We make a building-block construction system and mould our own elements. For the next adventure range we need a motorised kit for builders of ten and over: a research station that walks on legs.

1. Volume: 20,000 kits a year. Elements that other kits can share are worth more to us than one-off shapes.
2. It must fit our system: 8 mm pitch; plates 3.2 mm and bricks 9.6 mm high; studs 4.8 mm across and 1.6 mm high; pin holes 4.9 mm; cross axles 4.8 mm nominal; bars 3.2 mm; gears of module 1.
3. It walks forward and back and steers by radio from our 2.4 GHz handset, on tables and hard floors, and crosses a metre in 30 seconds.
4. It stands by itself wherever in its stride it stops.
5. It runs on one 3.7 V rechargeable cell, walks for half an hour on a charge, and charges from a 5 V USB supply.
6. The owner can change a worn cell at home with a screwdriver, without taking the cabin or legs apart.
7. A child will hold a leg with the stick pushed fully over. Nothing may break or overheat.
8. However it is posed, it fits a shelf space 300 mm long, 200 mm wide and 280 mm high. It weighs no more than 1.2 kg.
9. Play: a furnished cabin that can be seen into from both sides; tools and a mast that can be posed and stay put while it walks; something on the flanks, besides the legs, that visibly moves.
10. It must pass EN 71 and EN IEC 62115.
11. Cost: at most €45 a kit, made and packed.
12. We have a toolroom, injection moulding, pad printing, ultrasonic welding, assembly and packing. Regular suppliers cover electronics, motors and gearboxes, stampings, springs, rubber, extrusions and die castings.

## Design

**Legs that can stop anywhere**

I take the station at 1 kg, so 10 N on the floor and 5 N a side. The first question is what moves a leg. Servos at hip and knee would mean two for every leg, which €45 won't carry. A linkage needs only a turning crank. A Jansen leg has more links, and their lengths don't fall on an 8 mm grid. A Klann leg does: crank 8 mm, rockers 16 mm, connecting arm 24 + 24 mm, thigh 32 mm. A three-hole beam is a rocker and a seven-hole beam is the arm, and all fixed pivots sit on the grid.

With these lengths a foot is down for half a turn, moves 43 mm and lifts 17 mm. One leg at a corner would leave that corner unsupported half the time, so each corner gets two, half a turn apart: eight legs. The feet on the floor then stay at least about 40 mm fore and aft of the middle and 32 mm from the centreline. The deck runs from 76 mm ahead of the middle to 84 mm behind it, which keeps the weight near the centre.

The price is scuffing. The front legs mirror the rear ones, but their cranks turn the same way, so one end runs its stroke in reverse order. A foot gains about 36 mm in one half of its stroke and only 7 mm net in the other, and front and rear disagree. I estimate 32 to 85 mm of travel a turn. I therefore keep the toes hard and smooth; rubber would turn the scuff into load on the linkage.

**Two motors, back to back**

Each side has its own motor, so steering is just a difference in speed. One motor would need a clutch or a steering linkage.

Near mid-stroke a toe runs back about 26 mm per radian of crank. If a whole side scuffs at a friction of 0.4, that takes 5 N × 0.4 × 0.026 m = 0.05 N m. A size 130 brushed motor gives 2.8 mN m an ampere above 0.15 A. Behind a 36:1 planetary reducer and an 8-tooth pinion on a 24-tooth gear, at 65% efficiency, 0.45 A gives 0.06 N m at the middle gear. Rated torque is 0.1 N m and stall 0.2 N m, which a current cap in the controller holds to 0.13 N m. Free speed is 12,000 / 108 = 111 rpm, and about 80 rpm is left when walking.

Module 1 suits the grid: 8 and 24 teeth stand 16 mm apart, 24 and 24 teeth 24 mm. The middle gear drives a crank gear on each side of it, so both cranks turn the same way without a chain.

The motor units lie across the chassis, in line with their pinions; lengthwise they would need bevel gears. Each is 43.6 mm long and they sit back to back, which sets the rails 48 mm from the centreline, with 88.2 mm between inner faces. One pitch closer would leave 72.2 mm. From each rail the layers go both ways: upper rockers, and outside also the gears; then leg, crank and lower rocker; then connecting arm.

The crank shafts run in the rail and in a small angle beam behind it. They are acetal in plain ABS holes, dry. Ball bearings there alone would be eight a kit, and at 5 N a side the cost aim rules them out.

The pinion shaft carries on outward to a sprocket and a white dish, which turn at 240 rpm. A chain takes the motion up to a small wheel on the pod. This is the visible movement on the flanks; it drives no leg and needs no motor of its own.

**The cell under the belly**

The inner connecting arms leave 40.2 mm between them. A box four studs wide (31.8 mm) fits there, with 4.2 mm clear of the arms on each side. It holds a 500 mAh lithium polymer cell and one board with charger, receiver, fuse and two motor bridges. Two screws close it, since a child mustn't reach the cell without a tool.

The box has to come off by hand. There are 24 studs under it, and at about 5 N each they would hold it with 120 N. I let only 12 grip, which still makes about 60 N; whether a hand manages that belongs to the test of the cell change. The front four sockets are round and locate it; the other eight are slotted lengthwise, so that pitch errors in a long stiff cover don't add up.

To change the cell, the owner pulls the two motor plugs, takes off the rear column, lifts the box, draws it out to the rear and undoes the screws. Cabin and legs stay built.

**Cabin and tools**

Large clear panes would need tools of their own. Instead the side windows are clear 1x2 bricks stacked sideways from the rear wall. Three bricks and one plate make 3 × 9.6 + 3.2 = 32 mm, exactly four studs, so every mullion lands on the grid. Four such windows would hang 128 mm out from the rear, so a bar under each mullion snaps into a clip in the floor.

Tool arms, claw fingers, mast and its wings turn on 3.2 mm bars in clips. The clip mouth is 2.9 mm, which spreads each jaw by 0.15 mm. The mast's head sits on a ball, pinched between two cheeks.

**Moulding**

One kit has 44 smooth pins, or 880,000 a year, so the building elements are all injection moulded. Studded elements and beams are ABS, which springs and holds its size. Pins, axles, gears and bushes are acetal, because it runs dry on ABS. Clear elements are polycarbonate. Tall flat walls get 0.5° of draft and most round ones 1°. All eight legs use the same pieces, front and rear, inner and outer. The knee is the awkward one: its second socket lies at 45° to the first and needs a core of its own at that angle.

The grip is the hard part. Where a wall can spring, I allow 0.04 mm of interference a side; in a closed ring only 0.01 mm, and the round sockets grip on three narrow lands. Those cores have to be ground to 0.005 mm on trial shots.

**Building order**

Motor units and battery box arrive closed. The buyer builds the belly, then each side frame with its gears and legs, pushes both frames on and plugs in the leads. Deck, hull, pods, cabin and roof follow course by course, and the mast, console and tool arms clip on last. The arms must be seen to clear the legs through a full turn.

**Against the brief**

- **System fit and sharing:** met in the sizes (plates 3.2 mm, bricks 9.6 mm, studs 4.8 × 1.6 mm, pin holes 4.9 mm, bars 3.2 mm, and axles 4.7 mm for 4.8 nominal); the grip is to be tested on trial shots. Pivots, gears and windows all work on the 8 mm pitch, but the slanted plates, cheeks and curved glazing round the nose are one-off shapes.
- **Walking speed:** to be tested. The low estimate, 32 mm × 80 rpm, is 2.6 m a minute against the 2 m asked. Scuffing is the main weakness of this layout.
- **Radio and steering:** provided for; pairing with the handset to be tested.
- **Standing anywhere:** to be tested by weighing for the centre of mass.
- **Half an hour:** 0.5 Ah / 0.93 A = 32 minutes. That is thin, so to be tested, as is the charger.
- **Cell change:** to be tested. The route above leaves cabin and legs alone, but the box must rise 1.6 mm off its studs and has only 2 mm under the motor units.
- **Held leg:** to be tested on a full cell. The controller caps each motor's current at 0.8 A at once, and stops a side that stays there for a second. Without the cap the pinion tooth would take 17 N at its tip. With a root 0.88 mm thick that is 31 MPa over the full 7.8 mm width, but 65 MPa if only the 3.7 mm in mesh carries it, and a full cell adds about a sixth. Acetal yields near 60 MPa, so the pinion is the weak spot here. The cap leaves 0.65 A × 2.8 mN m × 108 × 0.65 = 0.13 N m, so 65 × 0.13 / 0.2 = 42 MPa on any charge, but less push in tight turns. A leg caught in full stride must also stop the spinning rotor, which this sum leaves out; whether the pinion stands that jolt is to be tested. Heat isn't shown either: the motor's temperature must be measured with a leg held again and again, and with one dragged just under the cap, where nothing switches off.
- **Shelf space:** met. Width is 179 mm over the dishes, length about 260 mm with the claw stretched out, and height about 255 mm with the mast upright at the top of a stride.
- **Mass:** about 1 kg by estimate, inside 1.2 kg; to be weighed.
- **Play:** moving flanks met, with dishes at 240 rpm. The cabin is furnished and has four windows a side, each 28.8 × 15.8 mm, but hollow clear bricks blur the view; how much shows through them must be judged on moulded samples. Whether posed joints hold while it walks is to be tested. The console and windscreens are also on clips, so a hand can push them out of place.
- **Standards:** not yet met, and still to be tested. The open links and chain can nip a finger; a stalled crank pin would push with 0.2 N m / 8 mm = 25 N without the current cap, and still pushes with 16 N under it. Before release clear guards must cover the chain and gears, and the links need screens or wider gaps wherever a finger fits between them as they close; that takes new elements and some of the 21 mm of width to spare. Where they go is still to be worked out: the dish's backing plate turns 0.2 mm outside the chain, and the cranks about 2 mm outside the gear teeth. The model below doesn't yet have these guards, screens or wider gaps.
- **Cost:** not costed, so €45 isn't shown; elements, bought parts, tools, assembly and packing must be priced before release. Two brushed motors, plain bearings, one leg design used eight times and windows made of bricks all serve it; the finely ground cores and the new guards and screens work against it.

design.py (build123d, millimetres) builds the pieces and their assembly, and ends with product, the parts list, where each made piece names the folder of its shop programs. Part 1 of 3:

FILE: design.py
"""Eight-legged walking research station, a motorised kit of moulded building elements.

x points to the rear, -y to the left, z up. Studded elements lie on z = 0 with their length along x and
their clip, slope or side stud toward -y. Beams, gears and axles have their holes or their axis along z.
"""
import functools
import math
from collections import Counter, defaultdict, namedtuple
from contextlib import contextmanager

from build123d import *


# Stud system
PITCH = 8.0
PLATE = 3.2
BRICK = 3 * PLATE
GAP = 0.1  # each side of an element
UNIT = PITCH - 2 * GAP
WALL = 1.5
ROOF = 1.2
WEB = 1.0
SOCKET_DEPTH = PLATE - ROOF
STUD_D = 4.8
STUD_H = 1.6
CLUTCH = 0.04  # interference a side where a wall or jaw springs
SNUG = 0.01  # interference a side in a closed ring; the cores that form it are ground to 0.005 on trial shots
LAND, RELIEF = 0.6, 0.05  # the width of a round socket's three lands, and its clearance a side between them
STUD_PLAY = 0.2  # each way along a slotted socket, and all round a stud that stands free
INSIDE_R = WALL / 2  # where the walls of a deep hollow meet
SOCKET_D = STUD_D - 2 * CLUTCH
TUBE_D = PITCH * math.sqrt(2) - SOCKET_D
PEG_D = PITCH - SOCKET_D
RING_D = 7.0  # round socket under an element that is not square
FOOT_D = 6.9
LEAD_IN = 0.2
DRAFT = 0.5  # on flat walls
ROUND_DRAFT = 1.0  # on curved walls
LEAN = math.tan(math.radians(ROUND_DRAFT))
STUD_BORE = 2.8
SIDE_STUD_DROP = 4.0  # side studs and side holes lie this far under the top
SLOPE_LIP = 2.0
SLOPE_TOP = 6.2
SLOPE_BAND = 1.6
SLOPE_RIM = 1.1  # the upright part of a quarter slope's inside
NOTCH = 4.0

# Bars and clips
BAR_D = 3.2
CLIP_D = 5.6
CLIP_W = 3.8
CLIP_MOUTH = 2.9  # a bar spreads each jaw 0.15, within what ABS springs back from
CLEAR_CLIP_MOUTH = 2.7  # polycarbonate springs back from more
CLIP_JAW = 1.8  # from the bar's axis to the tips
CLIP_SLIT = 1.2  # lets the jaws of a clip on a wide neck spring
TOP_CLIP_Z = 5.6
HANDLE_Z = 7.2
END_HANDLE = (1.5 * PITCH, PITCH / 2 + GAP)  # the bar's reach from the middle of its plate, and its height
BALL_D = 5.8
BALL_REACH = 12.0

# Pin and axle system
BEAM_W = 7.4
THIN = 3.9
HOLE_D = 4.9
HOLE_LAND = 2.0  # the parallel length of a pin hole; its mouths flare
COUNTERBORE_D = 6.2
COUNTERBORE_H = 0.8
SHAFT_D = 4.7  # 4.8 nominal, less running clearance
RIB = 1.8
CROSS_D = SHAFT_D - 2 * SNUG  # a cross hole grips the tips of the ribs, and slides at about 20 N
PIN_BORE = 3.0
PIN_BARB = 0.45  # how far a lip stands out from a smooth pin, across the slot only
PIN_COLLAR_D = 5.9
COLLAR_H = COUNTERBORE_H - 0.05
PIN_SLOT = (1.2, 5.4)
BUSH_WAIST = 6.5
AXLE_GRIP = 3.0  # the parallel length of a cross hole; its mouths flare
CONNECTOR = 12.0  # from the hub to the mouth of a connector
MODULE = 1.0
ADDENDUM = 0.8
DEDENDUM = 1.05
BACKLASH = 0.2
TOOTH_W = 3.7
BADGE_TEETH, BADGE_TOOTH_W = 20, 3.0  # the thin gear behind the upper sprocket

# Chassis and legs
CRANK_Z = 79.2
CRANK_X = 24.0
CRANK_R = 8.0
LOWER_PIVOT = (48.0, -16.0)
UPPER_PIVOT = (40.0, 8.0)
ROCKER = 16.0
ARM_HALF = 24.0
THIGH = 32.0
KNEE_BEND = 45.0
ANKLE = 56.0  # below the knee
FRAME_Y = 48.0
PINION_Z = 16.0
POST_X = 16.0
CROSS_Z = 24.0
DECK_Z = CRANK_Z + CROSS_Z + SIDE_STUD_DROP
PINION_TEETH, GEAR_TEETH, SPROCKET_TEETH = 8, 24, 16
SPROCKET_AT = (16.0, 40.0)  # from the pinion shaft
CHAIN_LINKS = 24

# Motor unit
CASE_D = 23.6
CAN_L = 35.8
CAN_TAPER = 0.4
SPIGOT = (20.9, 18.6, 1.2)  # outside, inside, length
FACE_L = UNIT
EARS = [(-12.4, 0.0), (12.4, 0.0)]  # two screws hold the face on the can
EAR_D, EAR_H = 5.6, 2.5
MOTOR_D, MOTOR_FLATS, MOTOR_L = 20.0, 15.0, 25.0  # size 130
REAR_BOSS, FRONT_BOSS, MOTOR_SHAFT = (10.0, 2.0), (6.0, 1.6), (2.0, 4.0)  # diameter, and length beyond the case; the shaft is ordered short
MOTOR_Z = REAR_BOSS[1]
CRUSH_RIB_X = 4.6
REDUCER_L = CAN_L - MOTOR_Z - MOTOR_L - GAP
REDUCER_D = 20.7
REDUCER_RATIO = 36
OUTPUT_D = 7.4
TERMINAL_X, TERMINAL_Z = 2.0, 2.0  # on the flat at -y
LEAD_D, CORE_PITCH = 1.0, 1.1  # AWG 26
LEAD_HOLE = 2.4
LEAD_Y, LEAD_Z, LEAD_BEND = -8.5, 18.0, 3.2  # the cores run along that flat, and turn out through the cord grip
GRIP_NECK, GRIP_REACH = (3.6, 3.2), 12.7
SHUT_OFF = 3.5  # the lean of the grip's slot, along whose edges the mould's halves shut on each other
HOSE_D = 1.6
LEAD_ANGLE = 45.0  # forward of straight down

# Tapping screws 2.2 x 9.5
SCREW_HOLE, SCREW_PILOT, SCREW_BOSS, SCREW_HEAD_ROOM = 2.5, 1.7, 5.2, 4.6

# Battery box
BOX_STUDS = (12, 4)
BOX_H = 6 * PLATE
BOX_X = 12.0
BOX_SCREWS = [(-40.0, 0.0), (40.0, 0.0)]
BOARD = (86.0, 26.0, 1.6)
BOARD_CORNER = 1.0
BOARD_Z = 8.2
CELL = (37.0, 25.0, 7.0)  # size 702535, with its protection circuit
CELL_X = -18.5
CELL_PLAY = 0.4
CELL_SOCKET_AT = (-32.5, 7.0)
CELL_SOCKET, CELL_WAYS = (6.1, 8.25, 2.0), 1.5  # Molex Pico-Lock, three ways, and their pitch
CELL_PLUG = (6.0, 6.4, 1.5)
MOTOR_SOCKETS = [(8.0, -6.0), (23.0, -6.0)]
BUTTON_AT = (33.0, 7.0)
USB_AT = (16.0, 7.0)
CHARGE_LAMP_AT, RADIO_LAMP_AT = (8.0, 10.5), (24.5, 10.5)
MOTOR_SOCKET = (7.4, 5.8, 7.0)  # JST XH, two ways
BUTTON, BUTTON_H, BUTTON_STEM, BUTTON_TRAVEL = 7.0, 12.0, (2.0, 3.0), 2.5  # a self-locking switch, 7 x 7 x 12
BUTTON_CAP = (9.0, 8.0)
USB_OPENING = (11.4, 9.3)  # Micro-USB plugs are 10.6 x 8.5 at most

# Trim
FACET_AT = (-64.0, -38.2)  # rear outer corner of the nose's left facet
FACET_ANGLE = 28.0
LEDGE_AT = (-67.6, -41.3)  # front outer corner of the ledge under the front left rail
LEDGE_ANGLE = 45.0
MULLIONS = (-32, 0, 32)  # x of the clips that hold each wall of windows
SCREEN_L, SCREEN_BULGE, SCREEN_H = 47.0, 5.0, 15.6
STALK_L = 20.0
STALK_W = 7.6
STALK_SEAT = 3.0
STALK_CHEEK = (1.9, 4.6)  # thickness, and free length to the ball
STALK_SNAP = 0.15  # how far the ball spreads each cheek on its way in
STALK_SLIT = 4.6
WING_CLIP = (6.0, 3.4)  # from the middle, and width
LAMP_R = 9.4
SCREEN_PAD = (8.6, -5.2)
CANISTER_DEPTH = 31.0
DISH_H = 4.0
CLAW_STEM = 15.0
CLAW_BAR = 15.2
FINGER_TIP, FINGER_BEND = (-18.75, -0.9), 40.0  # the mouth of the bore in a finger's tip, and its slant
BAR_COLLAR = 2.0
PANE = (27.8, 23.2, 1.6)
MANIFOLD_Z = 3.2


# ---------------------------------------------------------------- features that the elements share

Port = namedtuple("Port", "kind start axis length")
Element = namedtuple("Element", "shape ports")
ELEMENTS = {}
new_ports = []


def element(make):
    """Enters an element in the kit, with the studs, sockets, holes and bars that its features declare."""
    @functools.cache
    def built():
        new_ports.clear()
        return Element(make(), list(new_ports))

    ELEMENTS[make.__name__.removeprefix("make_").replace("_", " ")] = built
    return make


def declare(kind, places, plane, start, length):
    for x, y in places:
        new_ports.append(Port(kind, plane.from_local_coords((x, y, start)), plane.z_dir, length))


def mirrored(make):
    other = make()
    new_ports[:] = [Port(k, Vector(s.X, -s.Y, s.Z), Vector(a.X, -a.Y, a.Z), n) for k, s, a, n in new_ports]
    with BuildPart() as piece:
        mirror(other, Plane.XZ)
    return piece.part


def facing(way, at=(0, 0, 0)):
    """A plane through a point that looks along x or y, with its own y up."""
    return Plane(at, x_dir=(-way[1], way[0], 0), z_dir=(*way, 0))


def polar(radius, angle):
    return radius * math.cos(math.radians(angle)), radius * math.sin(math.radians(angle))


def cells(length, width=1):
    return [((i - (length - 1) / 2) * PITCH, (j - (width - 1) / 2) * PITCH) for i in range(length) for j in range(width)]


def span(studs):
    return studs * PITCH - 2 * GAP


CENTRE = [(0, 0)]


def spin(outline, places=CENTRE, plane=Plane.XY, mode=Mode.ADD):
    """Revolves an outline of (radius, height) about the plane's normal at each place."""
    with BuildPart() as turned:
        with BuildSketch(Plane.XZ):
            Polygon(*outline, align=None)
        revolve(axis=Axis.Z)
    if places:
        with Locations(*[plane.location * Pos(x, y) for x, y in places]):
            add(turned.part, mode=mode)


def post(d, z0, z1, places=CENTRE, plane=Plane.XY, mode=Mode.ADD, draft=0.0):
    """A round boss or hole that narrows from z0 to z1 by its draft."""
    spin([(0, z0), (d / 2, z0), (d / 2 - draft * abs(z1 - z0), z1), (0, z1)], places, plane, mode)


def slab(outline, z0, z1, plane=Plane.XY, mode=Mode.ADD, draft=0.0):
    """Extrudes a sketch from z0 to z1 above the plane."""
    faces = [plane.offset(z0) * face for face in outline.faces()]
    extrude(faces, amount=abs(z1 - z0), dir=plane.z_dir * math.copysign(1, z1 - z0), taper=draft, mode=mode)


def parted(outline, thickness, plane=Plane.XY):
    """Extrudes a sketch both ways from the mould's parting, with draft."""
    slab(outline, 0, thickness / 2, plane, draft=ROUND_DRAFT)
    slab(outline, 0, -thickness / 2, plane, draft=ROUND_DRAFT)


def rectangle(length, width, places=CENTRE, radius=0.0):
    with BuildSketch() as outline:
        with Locations(*places):
            RectangleRounded(length, width, radius) if radius else Rectangle(length, width)
    return outline.sketch


def polygon(*corners):
    turning = sum(a[0] * b[1] - a[1] * b[0] for a, b in zip(corners, corners[1:] + corners[:1]))
    with BuildSketch() as outline:
        Polygon(*(corners if turning > 0 else corners[::-1]), align=None)
    return outline.sketch


def slot(separation, width, at=(0, 0), angle=0.0):
    with BuildSketch() as outline:
        with Locations(at):
            SlotCenterToCenter(separation, width, rotation=angle)
    return outline.sketch


def cross(d, rib, places=CENTRE):
    with BuildSketch() as section:
        Rectangle(d, rib)
        Rectangle(rib, d)
        Circle(d / 2, mode=Mode.INTERSECT)
    with BuildSketch() as outline:
        with Locations(*places):
            add(section.sketch)
    return outline.sketch


def add_studs(places, plane, hollow=False):
    r, root = STUD_D / 2, -0.3
    spin([(0, root), (r, root), (r, STUD_H - LEAD_IN), (r - LEAD_IN, STUD_H), (0, STUD_H)], places, plane)
    if hollow:
        post(STUD_BORE, STUD_H, 0, places, plane, Mode.SUBTRACT)
    declare("stud", places, plane, 0, STUD_H)


def three_lands(d, places=CENTRE):
    """A bore that clears a stud or bar of this diameter, and grips it on three narrow lands."""
    with BuildSketch() as section:
        Circle(d / 2 + RELIEF)
        with PolarLocations(d / 2, 3, start_angle=90):
            Rectangle(1, LAND, mode=Mode.SUBTRACT)
        Circle(d / 2 - SNUG)
    with BuildSketch() as outline:
        with Locations(*places):
            add(section.sketch)
    return outline.sketch


def cut_sockets(places):
    """Round sockets; each holds its stud with about 5 N."""
    r = STUD_D / 2
    slab(three_lands(STUD_D, places), 0, SOCKET_DEPTH, mode=Mode.SUBTRACT)
    spin([(0, -0.2), (r + LEAD_IN, -0.2), (r + LEAD_IN, 0), (r - GAP, LEAD_IN + GAP), (0, LEAD_IN + GAP)], places, mode=Mode.SUBTRACT)
    declare("socket", places, Plane.XY, 0, STUD_H)


def cut_slotted_sockets(places, angle=0.0):
    """Sockets that grip a stud between two flanks, and leave it play along the angle, toward the round socket that locates the piece."""
    for place in places:
        slab(slot(2 * STUD_PLAY, STUD_D - 2 * SNUG, place, angle), 0, SOCKET_DEPTH, mode=Mode.SUBTRACT)
        slab(slot(2 * STUD_PLAY, STUD_D + 2 * LEAD_IN, place, angle), 0, LEAD_IN + GAP, mode=Mode.SUBTRACT, draft=45)
    declare("socket", places, Plane.XY, 0, STUD_H)


def cut_stud_reliefs(places):
    post(STUD_D + 2 * STUD_PLAY, 0, SOCKET_DEPTH, places, mode=Mode.SUBTRACT)


def cut_socket_square():
    """For four studs under a stiff floor: a round socket locates it, the one opposite is slotted toward that, and the other two studs stand free."""
    first, *free, opposite = cells(2, 2)
    cut_sockets([first])
    cut_slotted_sockets([opposite], 45)
    cut_stud_reliefs(free)


def cut_pin_holes(places, plane=Plane.XY, thickness=UNIT):
    r, wide, end = HOLE_D / 2, COUNTERBORE_D / 2, thickness / 2
    floor, land = end - COUNTERBORE_H, HOLE_LAND / 2
    mouth, step = r + (floor - land) * LEAN, wide - 2 * COUNTERBORE_H * LEAN
    spin([(0, -end), (wide, -end), (step, -floor), (mouth, -floor), (r, -land), (r, land), (mouth, floor), (step, floor), (wide, end), (0, end)], places, plane, Mode.SUBTRACT)
    declare("hole", places, plane, -end, thickness)


def cut_axle_holes(places, z0, z1, plane=Plane.XY, blind=False):
    section, flare = cross(CROSS_D, RIB + GAP, places), (z1 - z0 - AXLE_GRIP) / 2 if z1 - z0 > THIN else 0
    slab(section, z0 + flare, z1 - flare, plane, Mode.SUBTRACT)
    if flare:
        slab(section, z1 - flare, z1, plane, Mode.SUBTRACT, -ROUND_DRAFT)
    if flare and blind:
        slab(section, z0 + flare, z0, plane, Mode.SUBTRACT)
    elif flare:
        slab(section, z0 + flare, z0, plane, Mode.SUBTRACT, -ROUND_DRAFT)
    declare("cross", places, plane, z0, z1 - z0)


def add_bar(plane, z0, z1):
    post(BAR_D, z0, z1, plane=plane)
    declare("bar", CENTRE, plane, z0, z1 - z0)


def add_clip(plane, root, width=CLIP_W, neck=PLATE, slit=0.0, mouth=CLIP_MOUTH):
    """A clip round the plane's normal. Its mouth opens along the plane's x, and its neck runs back by root."""
    with BuildSketch() as jaws:
        Circle(CLIP_D / 2)
        Rectangle(root, neck, align=(Align.MAX, Align.CENTER))
    slab(jaws.sketch, -width / 2, width / 2, plane)
    cut_clip(plane, width, mouth / 2)
    if slit:
        slab(slot(slit - CLIP_SLIT / 2, CLIP_SLIT, (CLIP_SLIT / 4 - slit / 2, 0)), -width / 2, width / 2, plane, Mode.SUBTRACT)


def cut_clip(plane, width, throat):
    lip = 1.1
    half = [(0, throat), (lip, throat), (CLIP_JAW, throat + LEAD_IN), (CLIP_JAW, CLIP_D), (CLIP_D, CLIP_D)]
    with BuildSketch() as mouth:
        Circle(BAR_D / 2 - CLUTCH)
        add(polygon(*half, *[(x, -y) for x, y in half[::-1]]))
    slab(mouth.sketch, -width / 2, width / 2, plane, Mode.SUBTRACT)
    declare("clip", CENTRE, plane, -width / 2, width)


def add_tubes(places, height, mode=Mode.ADD):
    """Tubes that grip four studs outside and one inside: parallel where they grip, drafted above."""
    inner, outer, flare = STUD_D / 2 - SNUG, TUBE_D / 2, (height - SOCKET_DEPTH) * LEAN
    above = [(outer + flare, height), (inner - flare, height)] if flare > 0.001 else []
    spin([(inner, 0), (outer, 0), (outer, SOCKET_DEPTH), *above, (inner, SOCKET_DEPTH)], places, mode=mode)
    declare("socket", places, Plane.XY, 0, STUD_H)


def thicken_tubes(places):
    """Polycarbonate wants a thicker wall."""
    post(TUBE_D - LEAD_IN, 0, SOCKET_DEPTH, places)
    post(TUBE_D - 2 * ROOF, 0, SOCKET_DEPTH, places, mode=Mode.SUBTRACT)


def room(length, width, height):
    """The hollow under a square element, less its tubes or pegs."""
    mouth = rectangle((length - 1) * PITCH + SOCKET_D, (width - 1) * PITCH + SOCKET_D, radius=INSIDE_R * (height > BRICK))
    with BuildPart() as hollow:
        slab(mouth, 0, SOCKET_DEPTH)
        if height > SOCKET_DEPTH + 0.01:
            slab(mouth, SOCKET_DEPTH, height, draft=DRAFT)
        if height > BRICK:
            fillet(hollow.edges().group_by(Axis.Z)[-1], ROOF / 2)
        if min(length, width) > 1:
            add_tubes(cells(length - 1, width - 1), height, Mode.SUBTRACT)
        else:
            post(PEG_D, 0, SOCKET_DEPTH, cells(length - 1), mode=Mode.SUBTRACT)
            if height > SOCKET_DEPTH + 0.01:
                post(PEG_D, SOCKET_DEPTH, height, cells(length - 1), mode=Mode.SUBTRACT, draft=-LEAN)
            if height > BRICK / 2 and length > 1:  # a web ties each peg to both walls
                slab(rectangle(WEB, UNIT, cells(length - 1)), 0, height, mode=Mode.SUBTRACT, draft=-DRAFT)
    declare("socket", cells(length, width), Plane.XY, 0, STUD_H)
    return hollow.part


def add_shell(length, width, plates=1, studs=True):
    height = plates * PLATE
    slab(rectangle(span(length), span(width)), 0, height, draft=DRAFT * (plates > 1))
    add(room(length, width, height - ROOF), mode=Mode.SUBTRACT)
    if studs:
        add_studs(cells(length, width), Plane.XY.offset(height))
    elif width == 1:  # the pegs are cored, so that a smooth top doesn't sink
        post(ROOF, 0, height - ROOF, cells(length - 1), mode=Mode.SUBTRACT)


def add_outline_plate(outline, sockets, studs, slotted=(), angle=0.0):
    """A plate of any outline: a rim, and a ring under each place that takes a stud."""
    slab(outline, 0, PLATE)
    with BuildSketch() as hollow:
        add(outline)
        offset(amount=-WALL, kind=Kind.INTERSECTION)
        with Locations(*sockets):
            Circle(RING_D / 2, mode=Mode.SUBTRACT)
    pockets = [face for face in hollow.sketch.faces() if face.area > 4]
    if pockets:
        extrude(pockets, amount=SOCKET_DEPTH, dir=(0, 0, 1), mode=Mode.SUBTRACT)
    cut_sockets([place for place in sockets if place not in slotted])
    cut_slotted_sockets(slotted, angle)
    add_studs(studs, Plane.XY.offset(PLATE))


# ---------------------------------------------------------------- plates, bricks and tiles

def studded(length, width, plates, studs=True):
    with BuildPart() as piece:
        add_shell(length, width, plates, studs)
    return piece.part


@element
def make_plate_1x1():
    return studded(1, 1, 1)


@element
def make_plate_1x2():
    return studded(2, 1, 1)


@element
def make_plate_1x3():
    return studded(3, 1, 1)


@element
def make_plate_1x4():
    return studded(4, 1, 1)


@element
def make_plate_1x6():
    return studded(6, 1, 1)


@element
def make_plate_1x8():
    return studded(8, 1, 1)


@element
def make_plate_2x2():
    return studded(2, 2, 1)


@element
def make_plate_2x3():
    return studded(3, 2, 1)


@element
def make_plate_2x4():
    return studded(4, 2, 1)


@element
def make_plate_2x6():
    return studded(6, 2, 1)


@element
def make_plate_2x8():
    return studded(8, 2, 1)


@element
def make_brick_1x1():
    return studded(1, 1, 3)


@element
def make_brick_1x2():
    return studded(2, 1, 3)


@element
def make_brick_1x3():
    return studded(3, 1, 3)


@element
def make_brick_1x4():
    return studded(4, 1, 3)


@element
def make_brick_2x2():
    return studded(2, 2, 3)


@element
def make_brick_2x4():
    return studded(4, 2, 3)


@element
def make_tile_1x1():
    return studded(1, 1, 1, studs=False)


@element
def make_tile_1x2():
    return studded(2, 1, 1, studs=False)


@element
def make_tile_1x3():
    return studded(3, 1, 1, studs=False)


@element
def make_tile_1x4():
    return studded(4, 1, 1, studs=False)


@element
def make_tile_2x2():
    return studded(2, 2, 1, studs=False)


@element
def make_tile_2x4():
    with BuildPart() as tile:
        add_shell(4, 2, studs=False)
        thicken_tubes(cells(3))
    return tile.part


@element
def make_jumper_1x3():
    with BuildPart() as plate:
        add_shell(3, 1, studs=False)
        add_studs(cells(2), Plane.XY.offset(PLATE), hollow=True)
    return plate.part


@element
def make_grille_1x2():
    with BuildPart() as tile:
        add_shell(2, 1, studs=False)
        slab(rectangle(span(2) - 2 * WALL, 1.4, [(0, -1.5), (0, 1.5)]), SOCKET_DEPTH, PLATE, mode=Mode.SUBTRACT)
    return tile.part


@element
def make_end_tile_1x2():
    with BuildSketch() as outline:
        Rectangle(span(2), UNIT)
        fillet(outline.vertices().group_by(Axis.X)[0], UNIT / 2 - 0.1)
    with BuildPart() as tile:
        slab(outline.sketch, 0, PLATE)
        cut_sockets(cells(2))
    return tile.part


def side_stud_brick(length, plates, ways):
    """A brick with hollow studs on the faces that look along the ways."""
    height = plates * PLATE
    levels = [height - SIDE_STUD_DROP - PITCH * row for row in range(plates // 2)]
    with BuildPart() as brick:
        add_shell(length, 1, plates)
        for way in ways:
            across = [0] if way[0] else [x for x, _ in cells(length)]
            face = facing(way).offset(span(length if way[0] else 1) / 2)
            add_studs([(x, z) for x in across for z in levels], face, hollow=True)
    return brick.part


@element
def make_side_stud_brick_1x1():
    return side_stud_brick(1, 3, [(0, -1)])


@element
def make_double_stud_brick_1x1():
    return side_stud_brick(1, 3, [(0, -1), (0, 1)])


@element
def make_side_stud_brick_1x2():
    return side_stud_brick(2, 5, [(0, -1)])


@element
def make_end_stud_brick_1x2():
    return side_stud_brick(2, 5, [(0, -1), (1, 0), (-1, 0)])


def holed_brick(length):
    level, holes = BRICK - SIDE_STUD_DROP, cells(max(length - 1, 1))
    sleeve = COUNTERBORE_D / 2 + 0.4
    with BuildSketch() as sleeves:
        for x, _ in holes:
            with Locations((x, level)):
                Circle(sleeve)
            add(polygon((x - sleeve, level), (x + sleeve, level), (x + sleeve + 0.04, BRICK - 0.5), (x - sleeve - 0.04, BRICK - 0.5)))
    with BuildPart() as brick:
        add_shell(length, 1, 3)
        slab(sleeves.sketch, -3, 3, facing((0, -1)))
        cut_pin_holes([(x, level) for x, _ in holes], facing((0, -1)))
    return brick.part


@element
def make_holed_brick_1x1():
    return holed_brick(1)


@element
def make_holed_brick_1x4():
    return holed_brick(4)


@element
def make_holed_brick_1x6():
    return holed_brick(6)


PANE_AT = facing((0, -1), (0, 0.3 - UNIT / 2, PLATE + PANE[1] / 2))


@element
def make_window_frame():
    height = 3 * BRICK
    with BuildPart() as frame:
        slab(rectangle(span(4), UNIT), 0, height, draft=DRAFT)
        add(room(4, 1, SOCKET_DEPTH), mode=Mode.SUBTRACT)
        add_studs(cells(4), Plane.XY.offset(height))
        slab(rectangle(*PANE[:2]), 1, -PANE[2], PANE_AT, Mode.SUBTRACT)
        slab(rectangle(PANE[0] - 1.4, PANE[1] - 1.4), -UNIT, -PANE[2], PANE_AT, Mode.SUBTRACT, DRAFT)
    return frame.part


@element
def make_window_pane():
    with BuildPart() as pane:
        slab(rectangle(PANE[0] + 2 * SNUG, PANE[1] + 2 * SNUG), -PANE[2], 0, PANE_AT)
        slab(rectangle(1.8, 1.8, [(x, PANE[1] / 2 - 3) for x in (-11, 11)]), 0, 1.2, PANE_AT)
    return pane.part


# ---------------------------------------------------------------- slopes

def slope_side(width, lip, top, bulge, drop=0.0):
    """What lies under a slope's face, seen along its length."""
    half = span(width) / 2
    low, high = (-half, lip - drop), (half, top - drop)
    with BuildSketch() as side:
        with BuildLine():
            Polyline(low, (-half, -1), (half, -1), high)
            SagittaArc(low, high, bulge) if bulge else Line(low, high)
        make_face()
    return side.sketch


def slope(length, width, bulge=0.0):
    along = facing((1, 0))
    with BuildPart() as hollow:
        add(room(length, width, SLOPE_TOP))
        slab(slope_side(width, SLOPE_LIP + 0.3, SLOPE_TOP, bulge, ROOF + 0.1), -span(length), span(length), along, Mode.INTERSECT)
    with BuildPart() as piece:
        slab(rectangle(span(length), span(width)), 0, 2 * PLATE, draft=DRAFT)
        slab(slope_side(width, SLOPE_LIP + 0.3, SLOPE_TOP, bulge), -span(length), span(length), along, Mode.INTERSECT)
        add(hollow.part, mode=Mode.SUBTRACT)
    return piece.part


@element
def make_slope_1x1():
    return slope(1, 1)


@element
def make_slope_1x2():
    return slope(2, 1)


@element
def make_curved_slope_2x2():
    return slope(2, 2, bulge=1.1)


def overhang(length, corner=False):
    """An inverted slope, two studs deep. It stands on its row at +y; a corner stands on its one cell at +x, +y."""
    band, half, foot = BRICK - SLOPE_BAND, PITCH - GAP, 1 if corner else length
    foot_at = Pos(PITCH / 2 * corner, PITCH / 2)
    under = polygon((-half - 1, band + 1), (-half - 1, -1), (GAP + 1, -1))
    hanging = [(x, y) for x, y in cells(length, 2) if y < 0 or corner and x < 0]
    hollow = room(foot, 1, BRICK - ROOF)
    new_ports[:] = [port._replace(start=port.start + foot_at.position) for port in new_ports]
    with BuildPart() as piece:
        slab(rectangle(span(length), span(2)), band, BRICK)
        slab(rectangle(span(length), span(2)), band, 0, draft=DRAFT)
        for way in [(1, 0), (0, -1)][:1 + corner]:
            slab(under, -span(2), span(2), facing(way), Mode.SUBTRACT)
        with Locations(foot_at):
            add(hollow, mode=Mode.SUBTRACT)
        add_studs(cells(length, 2), Plane.XY.offset(BRICK))
        post(STUD_BORE, BRICK + STUD_H, band - 2.0, hanging, mode=Mode.SUBTRACT, draft=LEAN)
        if length > 1:
            slab(rectangle(2.2, 4.4, [(0, -3.4)]), BRICK, band - 1, mode=Mode.SUBTRACT)
        if corner:
            slab(rectangle(4.4, 2.2, [(-3.9, 0)]), BRICK, band - 1, mode=Mode.SUBTRACT)
    return piece.part


@element
def make_inverted_slope_1x2():
    return overhang(1)


@element
def make_inverted_slope_2x2():
    return overhang(2)


@element
def make_inverted_corner_2x2():
    return overhang(2, corner=True)


@element
def make_belly_slope_2x2():
    half, top = span(2) / 2, 2 * PLATE
    with BuildSketch() as side:
        with BuildLine():
            Polyline((-half, top - SLOPE_BAND), (-half, top), (half, top), (half, 0))
            SagittaArc((half, 0), (-half, top - SLOPE_BAND), 1.2)
        make_face()
    with BuildPart() as piece:
        slab(rectangle(span(2), span(2)), top, -1, draft=DRAFT)
        slab(side.sketch, -span(2), span(2), facing((1, 0)), Mode.INTERSECT)
        add_studs(cells(2, 2), Plane.XY.offset(top), hollow=True)
        post(STUD_BORE, top, WALL, [(x, PITCH / 2) for x, _ in cells(2)], mode=Mode.SUBTRACT, draft=LEAN)
        slab(rectangle(2.4, 4.4, [(0, 4.2)]), top, WALL, mode=Mode.SUBTRACT, draft=ROUND_DRAFT)
        slab(rectangle(span(2) - 2 * WALL, 2.0), top, PLATE + 0.3, mode=Mode.SUBTRACT, draft=ROUND_DRAFT)
    return piece.part


# ---------------------------------------------------------------- round elements

def round_1x1(plates, stud=True):
    height, foot = plates * PLATE, SOCKET_DEPTH if plates == 1 else STUD_H
    top = UNIT / 2 - (height - foot) * LEAN * (plates > 1)
    with BuildPart() as piece:
        if stud:
            spin([(0, 0), (FOOT_D / 2, 0), (FOOT_D / 2, foot), (UNIT / 2, foot), (UNIT / 2, foot + 0.6), (top, height), (0, height)])
            add_studs(CENTRE, Plane.XY.offset(height), hollow=True)
        else:
            post(UNIT, 0, height)
        cut_sockets(CENTRE)
        if plates > 1:
            spin([(0, SOCKET_DEPTH), (SOCKET_D / 2, SOCKET_DEPTH), (top - WALL - 0.1, height - ROOF), (0, height - ROOF)], mode=Mode.SUBTRACT)
    return piece.part


@element
def make_round_plate_1x1():
    return round_1x1(1)


@element
def make_round_tile_1x1():
    return round_1x1(1, stud=False)


@element
def make_round_brick_1x1():
    return round_1x1(3)


def add_round_shell(plates, studs, axle=False):
    """Two studs across; the rim is notched where the four studs under it stand."""
    height, d = plates * PLATE, span(2)
    if studs:
        add_studs(studs, Plane.XY.offset(height))
        post(d - 0.4, 0, height + STUD_H, mode=Mode.INTERSECT)
    post(d, 0, SOCKET_DEPTH)
    post(d, SOCKET_DEPTH, height, draft=LEAN)
    post(d - 2 * WALL, 0, SOCKET_DEPTH, mode=Mode.SUBTRACT)
    if plates > 1:
        post(d - 2 * WALL - 0.4, SOCKET_DEPTH, height - ROOF, mode=Mode.SUBTRACT, draft=LEAN)
    post(SOCKET_D, 0, SOCKET_DEPTH, cells(2, 2), mode=Mode.SUBTRACT)
    for angle in (45, -45):
        slab(slot(d, 3.0, angle=angle), 0, SOCKET_DEPTH, mode=Mode.SUBTRACT)
    declare("socket", cells(2, 2), Plane.XY, 0, STUD_H)
    if axle:
        post(TUBE_D, 0, height - ROOF)
        cut_axle_holes(CENTRE, 0, height)
    else:
        add_tubes(CENTRE, height - ROOF)


def round_2x2(plates, studs, axle=False):
    with BuildPart() as piece:
        add_round_shell(plates, studs, axle)
    return piece.part


@element
def make_round_plate_2x2():
    return round_2x2(1, cells(2, 2))


@element
def make_axle_plate_2x2():
    return round_2x2(1, cells(2, 2), axle=True)


@element
def make_round_tile_2x2():
    return round_2x2(1, [])


@element
def make_round_jumper_2x2():
    return round_2x2(1, CENTRE)


@element
def make_round_brick_2x2():
    return round_2x2(3, cells(2, 2))


@element
def make_axle_plate_4x4():
    with BuildPart() as plate:
        post(span(4), 0, PLATE)
        post(span(4) - 2 * WALL, 0, SOCKET_DEPTH, mode=Mode.SUBTRACT)
        tubes = [polar(PITCH, 90 * k) for k in range(4)]
        post(TUBE_D, 0, SOCKET_DEPTH, tubes + CENTRE)
        thicken_tubes(tubes)
        cut_axle_holes(CENTRE, 0, PLATE)
        add_studs(cells(2, 2), Plane.XY.offset(PLATE))
    return plate.part


def dish(studs, height):
    r, flat, rim = span(studs) / 2, RING_D / 2, 1.0
    with BuildPart() as piece:
        with BuildSketch(Plane.XZ):
            with BuildLine():
                Polyline((r - ROOF, 0), (r, 0), (r, rim))
                TangentArc((flat, height), (r, rim), tangent=(1, -0.1))
                Polyline((flat, height), (0, height), (0, 0), (flat, 0), (flat, height - ROOF))
                TangentArc((flat, height - ROOF), (r - ROOF, 0), tangent=(1, -0.1))
            make_face()
        revolve(axis=Axis.Z)
        if studs > 2:
            post(RING_D, 0, height - ROOF, cells(2, 2))
            cut_socket_square()
        cut_sockets(CENTRE)
        add_studs(CENTRE, Plane.XY.offset(height), hollow=True)
    return piece.part


@element
def make_dish_2x2():
    return dish(2, PLATE)


@element
def make_dish_4x4():
    return dish(4, DISH_H)


@element
def make_canister():
    """A clear cup whose floor takes four studs from inside."""
    r, depth = span(3) / 2, CANISTER_DEPTH
    taper = 0.6 * depth * LEAN
    with BuildPart() as cup:
        spin([(0, 0), (r - WALL - taper, 0), (r - WALL, -depth), (r, -depth), (r - taper, 1.6), (r - 1.8, PLATE), (0, PLATE)])
        cut_socket_square()
    return cup.part


def quarter(radius):
    with BuildSketch() as outline:
        Circle(radius - GAP)
        with Locations((GAP, GAP)):
            Rectangle(radius, radius, align=Align.MIN, mode=Mode.INTERSECT)
    return outline.sketch


def quarter_cells(radius):
    return [(x, y) for x in range(4, 32, 8) for y in range(4, 32, 8) if math.hypot(x, y) < radius]


BROW_ENDS, BROW_ROW = [(20, 4), (4, 20)], -45.0  # the sockets at the ends of this row are slotted along it
BROW_STUDS = BROW_ENDS + [(12, 12)]
DOME_STUDS = [(12, 4), (4, 12), (12, 12)]
NOTCH_ANGLES = {3: (31, 59), 4: (23, 67)}  # by the radius in studs


def cut_notches(places, angle, height=SOCKET_DEPTH):
    """Notches through a rim that looks along the angle, where it would stand on a stud."""
    for x, y in places:
        slab(Location((x, y), angle) * rectangle(2 * WALL + 1, NOTCH), 0, height, mode=Mode.SUBTRACT)


def quarter_plate(size, studs, slotted=()):
    radius = size * PITCH
    with BuildPart() as plate:
        add_outline_plate(quarter(radius), quarter_cells(radius - 3), studs, slotted, BROW_ROW)
        for angle in NOTCH_ANGLES[size]:
            cut_notches([polar(radius, angle)], angle)
    return plate.part


@element
def make_quarter_plate_3x3():
    return quarter_plate(3, DOME_STUDS, BROW_ENDS)


@element
def make_quarter_plate_4x4():
    return quarter_plate(4, BROW_STUDS)


def quarter_dome(outside, inside, height, sockets, studs, slotted=(), inside_r=0.0):
    """A quarter of a shell of revolution, closed by a wall on each flat side, with a tube down to each socket."""
    radius = outside[1][0] + GAP
    with BuildPart() as hollow:
        spin(inside)
        slab(rectangle(2 * radius, 2 * radius, [(radius + GAP + WALL, radius + GAP + WALL)]), 0, height, mode=Mode.INTERSECT, draft=DRAFT)
        if inside_r:
            fillet([edge for edge in hollow.edges() if edge.center().Z > GAP], inside_r)
        post(RING_D + 2 * STUD_PLAY * bool(slotted), 0, height, sockets, mode=Mode.SUBTRACT, draft=-LEAN)
    with BuildPart() as dome:
        spin(outside)
        slab(rectangle(2 * radius, 2 * radius, [(radius + GAP, radius + GAP)]), 0, height, mode=Mode.INTERSECT, draft=DRAFT)
        add(hollow.part, mode=Mode.SUBTRACT)
        cut_sockets([place for place in sockets if place not in slotted])
        cut_slotted_sockets(slotted, BROW_ROW)
        if studs:
            post(SOCKET_D, SOCKET_DEPTH, height - WALL, sockets, mode=Mode.SUBTRACT, draft=LEAN)
            add_studs(studs, Plane.XY.offset(height))
    return dome.part


@element
def make_brow_glass():
    foot, top = 30.6, 23.4
    return quarter_dome([(0, 0), (foot, 0), (foot, SLOPE_BAND), (top, BRICK), (0, BRICK)],
                        [(0, 0), (foot - WALL, 0), (foot - WALL, 1), (top - 0.7, BRICK - WALL), (0, BRICK - WALL)],
                        BRICK, BROW_STUDS, BROW_STUDS, BROW_ENDS, INSIDE_R)


@element
def make_quarter_slope_3x3():
    foot, top = span(6) / 2, 15.0
    with BuildPart() as dome:
        add(quarter_dome([(0, 0), (foot, 0), (foot, SLOPE_LIP), (top, SLOPE_TOP), (0, SLOPE_TOP)],
                         [(0, 0), (foot - WALL, 0), (foot - WALL, SLOPE_RIM), (top, SLOPE_TOP - 1.3), (0, SLOPE_TOP - 1.3)],
                         2 * PLATE, DOME_STUDS, []))
        for angle in NOTCH_ANGLES[3]:
            cut_notches([polar(foot, angle)], angle, SLOPE_RIM)
    return dome.part


# ---------------------------------------------------------------- plates with a slanted edge

def slanted(corner, angle, along, inward):
    """A point that lies along an edge of the left side, which runs outward to the rear at the angle, and inward from it."""
    return tuple(c + a + b for c, a, b in zip(corner, polar(along, -angle), polar(inward, 90 - angle)))


def facet_point(along, inward=PITCH / 2):
    return slanted(FACET_AT, FACET_ANGLE, -along, inward)


def ledge_point(along, inward=PITCH / 2):
    return slanted(LEDGE_AT, LEDGE_ANGLE, along, inward)


@element
def make_facet_plate_left():
    """Drawn in the cabin's x and y."""
    root = [(-56, -20)]
    row = [facet_point(PITCH * (k + 0.5)) for k in range(4)]
    tip = facet_point(span(4), UNIT)
    outline = polygon(facet_point(GAP, GAP), facet_point(span(4), GAP), tip, (-52.1, tip[1]), (-52.1, -23.9), (-60.1, -23.9), facet_point(GAP, UNIT))
    with BuildPart() as plate:
        add_outline_plate(outline, root + row, root + row)
    return plate.part


@element
def make_facet_plate_right():
    return mirrored(make_facet_plate_left)


def deck_corner(ledge):
    """The deck's front left corner, drawn in the deck's x and y."""
    grid = [(x, y) for x in range(-64, -36, 8) for y in range(-28, -64, -8) if x + y > -96]
    row = [ledge_point(PITCH * (k + 0.5)) for k in range(3)] * ledge
    rim = [ledge_point(0, 6.5), ledge_point(0, 0), ledge_point(3 * PITCH, 0), ledge_point(3 * PITCH, 6.5)] * ledge
    with BuildPart() as plate:
        add_outline_plate(polygon((-67.9, -24.1), (-67.9, -32), *rim, (-36.1, -63.9), (-36.1, -24.1)), grid, grid + row)
        cut_notches([(-65, -35), (-40, -60)] + [(-56, -44), (-48, -52)] * (not ledge), 180 + LEDGE_ANGLE)
    return plate.part


@element
def make_ledge_plate():
    return deck_corner(ledge=True)


@element
def make_corner_plate():
    return mirrored(lambda: deck_corner(ledge=False))


@element
def make_cheek_right():
    """A five-sided slope on one socket, thickest at its upper edge."""
    outline = polygon((-3.9, -3.9), (-3.9, 11.2), (-1.9, 11.2), (6.5, 3.4), (6.5, -3.9))
    face = Plane((-3.9, -3.9, 2.4), z_dir=(-0.1, -0.3, 1))
    with BuildPart() as hollow:
        slab(polygon((-2.4, 3.6), (-2.4, 9.6), (4.1, 3.6)), 0, PITCH, draft=DRAFT)
        split(bisect_by=face.offset(-WALL), keep=Keep.BOTTOM)
    with BuildPart() as cheek:
        slab(outline, 0, PITCH, draft=DRAFT)
        split(bisect_by=face, keep=Keep.BOTTOM)
        add(hollow.part, mode=Mode.SUBTRACT)
        cut_sockets(CENTRE)
    return cheek.part


@element
def make_cheek_left():
    return mirrored(make_cheek_right)


# ---------------------------------------------------------------- clips, bars and trim

def clip_plate(length):
    with BuildPart() as plate:
        add_shell(length, 1)
        add_clip(Plane((0, -PITCH, PLATE / 2), x_dir=(0, -1, 0), z_dir=(1, 0, 0)), PITCH / 2 + 0.5)
    return plate.part


@element
def make_clip_plate_1x1():
    return clip_plate(1)


@element
def make_clip_plate_1x2():
    return clip_plate(2)


@element
def make_clip_tile_1x1():
    with BuildPart() as tile:
        add_shell(1, 1, studs=False)
        add_clip(Plane((0, 0, TOP_CLIP_Z), x_dir=(0, 0, 1), z_dir=(1, 0, 0)), TOP_CLIP_Z - PLATE + 0.3, neck=4.0, slit=TOP_CLIP_Z - PLATE - GAP)
    return tile.part


@element
def make_handle_plate_1x2():
    arm_x, arm_w = 3.0, 1.8
    with BuildPart() as plate:
        add_shell(2, 1)
        add_bar(facing((1, 0), (0, -PITCH, PLATE / 2)), -span(2) / 2, span(2) / 2)
        slab(rectangle(arm_w, PITCH / 2 + 0.5, [(x, -PITCH * 0.75 + 0.25) for x in (-arm_x, arm_x)]), 0.3, PLATE - 0.3)
    return plate.part


@element
def make_end_handle_plate_1x2():
    """A plate with a bar between two cranked eyes at its -x end."""
    (reach, height), inner, eye, step = END_HANDLE, CLIP_W / 2 + GAP, 2.3, PITCH + GAP
    with BuildSketch() as side:
        with Locations((reach, height)):
            Circle(eye)
        add(polygon((PITCH - 1, 0), (step, 0), (reach + 1, height - 2), (reach, height + 1), (step, PLATE + 0.8), (step, PLATE), (PITCH - 1, PLATE)))
    with BuildPart() as plate:
        add_shell(2, 1)
        for way in (1, -1):
            slab(side.sketch, way * inner, way * UNIT / 2, facing((0, 1)))
        add_bar(facing((0, 1), (-reach, 0, height)), -inner, inner)
    return plate.part


@element
def make_handle_tile_1x2():
    end, leg = span(2) / 2, 2.4
    with BuildSketch() as leg_side:
        with Locations((0, HANDLE_Z)):
            Circle(BAR_D / 2 + 0.3)
        add(polygon((-2.2, PLATE - 0.3), (2.2, PLATE - 0.3), (BAR_D / 2 + 0.3, HANDLE_Z), (-BAR_D / 2 - 0.3, HANDLE_Z)))
    with BuildPart() as tile:
        add_shell(2, 1, studs=False)
        add_bar(facing((1, 0), (0, 0, HANDLE_Z)), leg - end, end - leg)
        for way in (1, -1):
            slab(leg_side.sketch, end - leg, end - 0.2, facing((way, 0)))
    return tile.part


@element
def make_arm_link():
    """A plate with a bar between two eyes at each end."""
    reach, inner = 1.5 * PITCH, CLIP_W / 2 + 0.2
    with BuildSketch() as side:
        with Locations((0, PLATE / 2)):
            Rectangle(2 * reach, PLATE)
        with Locations((-reach, PLATE / 2), (reach, PLATE / 2)):
            Circle(2.5)
        Rectangle(span(2) - 1, 2 * PITCH, mode=Mode.SUBTRACT)
    with BuildPart() as link:
        add_shell(2, 1)
        for way in (1, -1):
            slab(side.sketch, inner, UNIT / 2, facing((0, way)))
            add_bar(facing((0, 1), (way * reach, 0, PLATE / 2)), -inner, inner)
    return link.part


@element
def make_fork_plate():
    """A plate with a rod along each side."""
    with BuildPart() as plate:
        add_shell(3, 1)
        for y in (-6.8, 6.8):
            add_bar(facing((1, 0), (0, y, PLATE / 2)), -span(3) / 2, 9)
            slab(rectangle(BAR_D, 3.4, [(6, y * 0.76)]), 0.4, PLATE - 0.4)
    return plate.part


@element
def make_ring_plate_1x1():
    ring, length = facing((1, 0), (0, -PITCH, PLATE / 2)), 5.8
    with BuildPart() as plate:
        add_shell(1, 1)
        slab(rectangle(CLIP_W, 3, [(0, -5)]), 0, PLATE)
        post(6.2, -length / 2, length / 2, plane=ring)
        slab(three_lands(BAR_D), -length / 2, length / 2, ring, Mode.SUBTRACT)
    declare("bore", CENTRE, ring, -length / 2, length)
    return plate.part


def bar(studs):
    half = studs * PITCH / 2
    with BuildPart() as rod:
        add_bar(facing((1, 0)), -half, half)
        post(4.4, half - 9, half - 7.5, plane=facing((1, 0)))
        chamfer(rod.edges().group_by(Axis.X)[0] + rod.edges().group_by(Axis.X)[-1], 0.3)
    return rod.part


@element
def make_bar_4():
    return bar(4)


@element
def make_bar_6():
    return bar(6)


@element
def make_claw_holder():
    """An elbow: its plug points along +z, its stem along +x, and the fingers' bar lies across the stem's end."""
    stem = CLAW_STEM
    with BuildPart() as holder:
        spin([(0, -2.6), (1.8, -2.6), (2.2, -2.2), (2.2, stem - 5), (1.5, stem - 3.6), (1.5, stem), (0, stem)], plane=facing((1, 0)))
        add_bar(Plane.XY, 0, 12.4)
        add_bar(facing((0, 1), (stem, 0, 0)), -CLAW_BAR / 2, CLAW_BAR / 2)
        for way in (1, -1):
            post(1.3, CLAW_BAR / 2, CLAW_BAR / 2 - 2, plane=facing((0, way), (stem, 0, 0)), mode=Mode.SUBTRACT)
    return holder.part


@element
def make_bar_collar():
    with BuildPart() as collar:
        post(CLIP_D, 0, BAR_COLLAR)
        slab(three_lands(BAR_D), 0, BAR_COLLAR, mode=Mode.SUBTRACT)
    declare("bore", CENTRE, Plane.XY, 0, BAR_COLLAR)
    return collar.part


@element
def make_claw_finger():
    side = polygon((-2.4, -1.4), (-2.4, 1.8), (-6, 5.6), (-14, 6.6), (-20.5, 1.2), (-17, -3), (-12.6, 0.8), (-7, 0.4))
    with BuildPart() as finger:
        slab(side, -CLIP_W / 2, CLIP_W / 2)
        slab(polygon((-14, 6.6), (-20.5, 1.2), (-17, -3), (-10.4, 2.6)), -2.8, 2.8)
        add_clip(Plane.XY, 3.4)
        slab(polygon((-14.2, 4.6), (-17.6, 1.7), (-15.8, -0.3), (-12.5, 2.6)), -3, 3, mode=Mode.SUBTRACT)
        post(BAR_D, 0.5, -2.8, plane=facing(polar(1, 180 + FINGER_BEND), (*FINGER_TIP, 0)), mode=Mode.SUBTRACT)
        for way in (1, -1):
            slab(polygon((-4.6, 1.4), (-6.6, 4.2), (-10.4, 4.6), (-8.6, 1.9)), way * 0.6, way * 3, mode=Mode.SUBTRACT)
    return finger.part


@element
def make_probe():
    with BuildPart() as probe:
        add_bar(facing((1, 0)), -9, 8)
        slab(polygon((8, -2.8), (14.5, -0.5), (14.5, 0.5), (8, 2.8)), -1, 1)
        spin([(0, 8), (BAR_D / 2, 8), (0.5, 14), (0, 14)], plane=facing((1, 0)))
    return probe.part


@element
def make_rail():
    width, height, d = span(4), 15.4, 3.4
    with BuildPart() as rail:
        with BuildSketch(Plane.XZ, mode=Mode.PRIVATE) as loop:
            with Locations((0, PLATE - 0.4 + height / 2)):
                RectangleRounded(width - d, height - d, 3.6)
        path = loop.sketch.wire()
        with BuildSketch(Plane(path @ 0, z_dir=path % 0)):
            Circle(d / 2)
        sweep(path=path)
        add_shell(2, 1, studs=False)
    return rail.part


@element
def make_ladder():
    """Hangs by two studs."""
    drop, stile = 12.8, 2.4
    with BuildPart() as ladder:
        parted(rectangle(span(2), 2.0, [(0, PLATE - 1)]), UNIT, facing((0, -1)))
        add_studs(cells(2), Plane.XY.offset(PLATE))
        slab(rectangle(stile, drop + PLATE - 1, [(x * (span(2) - stile) / 2, (PLATE - 1 - drop) / 2) for x in (-1, 1)]), -1.6, 1.6, facing((0, -1)))
        slab(rectangle(span(2), 2.0, [(0, 1 - drop), (0, 1 - drop + 7.4)]), -1.6, 1.6, facing((0, -1)))
    return ladder.part


@element
def make_manifold():
    """A pipe on two sockets with four open stubs."""
    pads, level = [(-2.5 * PITCH, 0), (2.5 * PITCH, 0)], MANIFOLD_Z
    with BuildPart() as pipe:
        spin([(0, 0), (UNIT / 2 - 0.4, 0), (UNIT / 2, level), (2.0, level + 1), (0, level + 1)], pads)
        post(3.8, pads[0][0] - 1, pads[1][0] + 1, plane=facing((1, 0), (0, 0, level)))
        spin([(0, level - 1.9), (2.0, level - 1.9), (2.9, level), (2.8, 11), (0, 11)], cells(4))
        post(BAR_D + 0.2, 11, level - 0.4, cells(4), mode=Mode.SUBTRACT, draft=LEAN)
        cut_sockets(pads)
    return pipe.part


@element
def make_lamp_carrier():
    lamps = [polar(LAMP_R, 90 * k) for k in range(4)]
    with BuildSketch() as outline:
        Circle(9.2)
        with Locations(*lamps):
            Circle(3.4)
    with BuildPart() as carrier:
        slab(outline.sketch, 0, PLATE)
        cut_sockets(cells(2, 2))
        post(BAR_D, 0, SOCKET_DEPTH, lamps + CENTRE, mode=Mode.SUBTRACT)
        add_studs(lamps + CENTRE, Plane.XY.offset(PLATE), hollow=True)
    return carrier.part

@element
def make_nozzle():
    length = 18.0
    with BuildPart() as nozzle:
        spin([(0, 0), (5.4, 0), (5.2, 12), (4.3, 12), (4.2, length), (0, length)])
        for angle in (45, -45):
            slab(Rot(0, 0, angle) * rectangle(14, 1.8), 0, 9, draft=DRAFT)
            slab(Rot(0, 0, angle) * rectangle(12, 1.6), 9, 15, draft=DRAFT)
        cut_sockets(CENTRE)
        post(5.4, length, PLATE + 0.3, mode=Mode.SUBTRACT, draft=2 * LEAN)
    return nozzle.part


@element
def make_windscreen():
    """One of two curved panes. It swings on the clip at the origin, and reaches along +x to the nose."""
    start, end, skin = (4.4, -2.2), (SCREEN_L - 0.6, 0), 2.0
    with BuildSketch() as plan:
        with BuildLine():
            outer = SagittaArc(start, end, -SCREEN_BULGE)
            inner = SagittaArc((start[0], start[1] + skin + 1), (end[0] - 2.2, end[1] + skin - 0.4), 0.6 - SCREEN_BULGE)
            Line(outer @ 0, inner @ 0)
            Line(outer @ 1, inner @ 1)
        make_face()
    pad = facing((0, -1), (*SCREEN_PAD, 0))
    with BuildPart() as pane:
        parted(plan.sketch, SCREEN_H)
        parted(rectangle(UNIT, 3.0, [(SCREEN_PAD[0], SCREEN_PAD[1] + 1.5)]), SCREEN_H - 0.4)
        add_studs([(0, -PITCH / 2), (0, PITCH / 2)], pad)
        add_clip(Plane((0, 0, 0), x_dir=(-1, 0, 0)), 5.0, width=5.8, mouth=CLEAR_CLIP_MOUTH)
    return pane.part


@element
def make_wing():
    size, thickness, reach = span(2), 1.8, 3.8
    with BuildPart() as wing:
        slab(rectangle(size, size, [(0, -reach - size / 2)]), -thickness / 2, thickness / 2)
        for side in (-1, 1):
            add_clip(Plane((side * WING_CLIP[0], 0, 0), x_dir=(0, 1, 0), z_dir=(1, 0, 0)), reach + 0.4, width=WING_CLIP[1], neck=2.6)
    return wing.part


@element
def make_ball_plate_2x2():
    with BuildPart() as plate:
        add_shell(2, 2)
        post(3.0, PITCH - 1, BALL_REACH, plane=facing((0, -1), (0, 0, PLATE / 2)))
        with Locations((0, -BALL_REACH, PLATE / 2)):
            Sphere(BALL_D / 2)
    return plate.part


@element
def make_stalk():
    """A clip at the origin, a grooved shank along -x, and two cheeks that pinch the ball with about 6 N each. It comes in along a channel from -y."""
    ball, shank, (thickness, free), r = (-STALK_L, 0), STALK_W / 2, STALK_CHEEK, 3.2
    inner = math.sqrt((BALL_D / 2 - CLUTCH) ** 2 - (STALK_SEAT / 2) ** 2)
    outer = inner + thickness
    with BuildSketch() as head:
        with Locations(ball):
            Circle(r)
            Rectangle(7, 2 * r, align=(Align.MIN, Align.CENTER))
    with BuildPart() as stalk:
        slab(rectangle(STALK_L - 9, CLIP_D, [(1 - STALK_L / 2, 0)]), -shank, shank)
        add_clip(Plane.XY, 4.0, width=STALK_W, neck=CLIP_D, slit=STALK_SLIT)
        slab(head.sketch, -outer, outer)
        slab(rectangle(2 * free, 2 * inner, [ball], 0.8), -PITCH, PITCH, facing((0, -1)), Mode.SUBTRACT)
        for way in (1, -1):
            slab(rectangle(8, 1.8, [(1 - STALK_L / 2, z) for z in (-1.6, 1.6)]), way * 0.7, way * 4, facing((0, -1)), Mode.SUBTRACT)
        post(BALL_D - 2 * STALK_SNAP, 0, PITCH, plane=facing((0, -1), (*ball, 0)), mode=Mode.SUBTRACT)
        post(STALK_SEAT, -outer, outer, [ball], mode=Mode.SUBTRACT)
    return stalk.part


# ---------------------------------------------------------------- beams, connectors, pins and axles

def add_beam(holes, plane=Plane.XY, web=0.6):
    """Holes in a row from the origin along x, with a pocket on each face between neighbours."""
    places = [(k * PITCH, 0) for k in range(holes)]
    parted(slot((holes - 1) * PITCH, BEAM_W, ((holes - 1) * PITCH / 2, 0)), UNIT, plane)
    with BuildSketch() as pockets:
        with Locations(*[(x + PITCH / 2, 0) for x, _ in places[:-1]]):
            Rectangle(3.6, BEAM_W - 2.4)
        with Locations(*places):
            Circle(COUNTERBORE_D / 2 + web, mode=Mode.SUBTRACT)
    for way in (1, -1):
        slab(pockets.sketch, way * UNIT / 2, way * 1.9, plane, Mode.SUBTRACT, ROUND_DRAFT)
    return places


def beam(holes):
    with BuildPart() as piece:
        cut_pin_holes(add_beam(holes))
    return piece.part


@element
def make_beam_3():
    return beam(3)


@element
def make_beam_7():
    return beam(7)


@element
def make_beam_11():
    return beam(11)


@element
def make_beam_13():
    return beam(13)


def angle_beam(holes):
    with BuildPart() as piece:
        places = add_beam(holes)
        add_beam(holes, Plane.XY.rotated((0, 0, 90)))
        cut_pin_holes(places + [(0, x) for x, _ in places[1:]])
    return piece.part


@element
def make_angle_beam():
    return angle_beam(5)


@element
def make_corner_beam():
    return angle_beam(2)


@element
def make_bridge_beam():
    """Five holes, and above them two eyes whose holes run along the beam."""
    with BuildPart() as piece:
        places = add_beam(5, web=1.0)
        for way in (1, -1):
            eye = facing((way, 0), (2 * PITCH, PITCH, 0))
            mouth = PITCH + UNIT / 2
            post(UNIT, PITCH / 2 + COUNTERBORE_H + GAP, mouth, plane=eye)
            slab(rectangle(6, 2.6, [(2 * PITCH + way * 8.4, 4.2)]), -2.6, 2.6)
            post(HOLE_D, 0, mouth, plane=eye, mode=Mode.SUBTRACT)
            post(PIN_COLLAR_D + GAP, mouth - COUNTERBORE_H, mouth, plane=eye, mode=Mode.SUBTRACT)
            declare("hole", CENTRE, eye, mouth - UNIT, UNIT)
        cut_pin_holes(places)
    return piece.part


@element
def make_triangle():
    reach, apex = 2 * PITCH, (0, -2 * PITCH)
    with BuildSketch() as outline:
        add(slot(2 * reach, BEAM_W))
        add(slot(reach, BEAM_W, (0, -PITCH), 90))
        for way in (1, -1):
            add(slot(reach * math.sqrt(2), 3.2, (way * (PITCH + 1), -PITCH - 1), way * 45))
    with BuildPart() as piece:
        slab(outline.sketch, -THIN / 2, THIN / 2)
        cut_pin_holes(cells(3) + [(0, -PITCH), apex], thickness=THIN)
        cut_axle_holes([(-reach, 0), (reach, 0)], -THIN / 2, THIN / 2)
    return piece.part


@element
def make_crank():
    with BuildPart() as crank:
        parted(slot(CRANK_R, BEAM_W, (CRANK_R / 2, 0)), UNIT)
        cut_axle_holes(CENTRE, -UNIT / 2, UNIT / 2)
        cut_pin_holes([(CRANK_R, 0)])
    return crank.part


@element
def make_foot_cheek():
    with BuildPart() as cheek:
        slab(slot(PITCH, BEAM_W, (PITCH / 2, 0)), -THIN / 2, THIN / 2)
        for way in (1, -1):
            slab(slot(PITCH, BEAM_W - 1.6, (PITCH / 2, 0)), way * THIN / 2, way * (THIN / 2 - 0.4), mode=Mode.SUBTRACT)
        slab(rectangle(2.0, 1.4, [(PITCH / 2 + way * (WEB / 2 + 1), 0) for way in (1, -1)]), -THIN / 2, THIN / 2, mode=Mode.SUBTRACT)
        cut_axle_holes([(0, 0), (PITCH, 0)], -THIN / 2, THIN / 2)
    return cheek.part


@element
def make_toe():
    ends = [(0, 0), (PITCH, 0)]
    with BuildPart() as toe:
        for way in (1, -1):
            post(BEAM_W, 0, way * UNIT / 2, ends, draft=LEAN)
        parted(rectangle(4, 4.6, [(PITCH / 2, 0)]), UNIT)
        cut_axle_holes(ends, -UNIT / 2, UNIT / 2)
    return toe.part


@element
def make_cross_block():
    across = facing((0, 1), (PITCH, 0, 0))
    with BuildPart() as block:
        for way in (1, -1):
            post(BEAM_W, 0, way * UNIT / 2, draft=LEAN)
        parted(rectangle(PITCH, BEAM_W, [(PITCH / 2, 0)]), BEAM_W)
        post(BEAM_W, -BEAM_W / 2 + 0.1, BEAM_W / 2 - 0.1, plane=across)
        for way in (1, -1):
            slab(rectangle(1.4, 4.4, [(PITCH / 2, 0)]), way * UNIT / 2, way * 1.0, mode=Mode.SUBTRACT)
        cut_axle_holes(CENTRE, -UNIT / 2, UNIT / 2)
        cut_axle_holes(CENTRE, -UNIT / 2, UNIT / 2, across)
    return block.part


def connector(*angles):
    """A hub with a pin hole, and at each angle an axle socket with a shallow groove along both faces."""
    with BuildPart() as piece:
        for way in (1, -1):
            post(BEAM_W, 0, way * UNIT / 2, draft=LEAN)
        for angle in angles:
            post(BEAM_W - 0.2, 0, CONNECTOR - GAP, plane=facing(polar(1, angle)))
        for angle in angles:
            along = facing(polar(1, angle))
            cut_axle_holes(CENTRE, PITCH / 2 - GAP, CONNECTOR, along, blind=True)
            slab(rectangle(RIB, 1.0, [(0, way * (BEAM_W / 2 + 0.15)) for way in (1, -1)]), PITCH / 2 + 0.6, CONNECTOR - 1.2, along, Mode.SUBTRACT)
        cut_pin_holes(CENTRE)
    return piece.part


@element
def make_hip_connector():
    return connector(0)


@element
def make_knee_connector():
    return connector(0, 180 + KNEE_BEND)
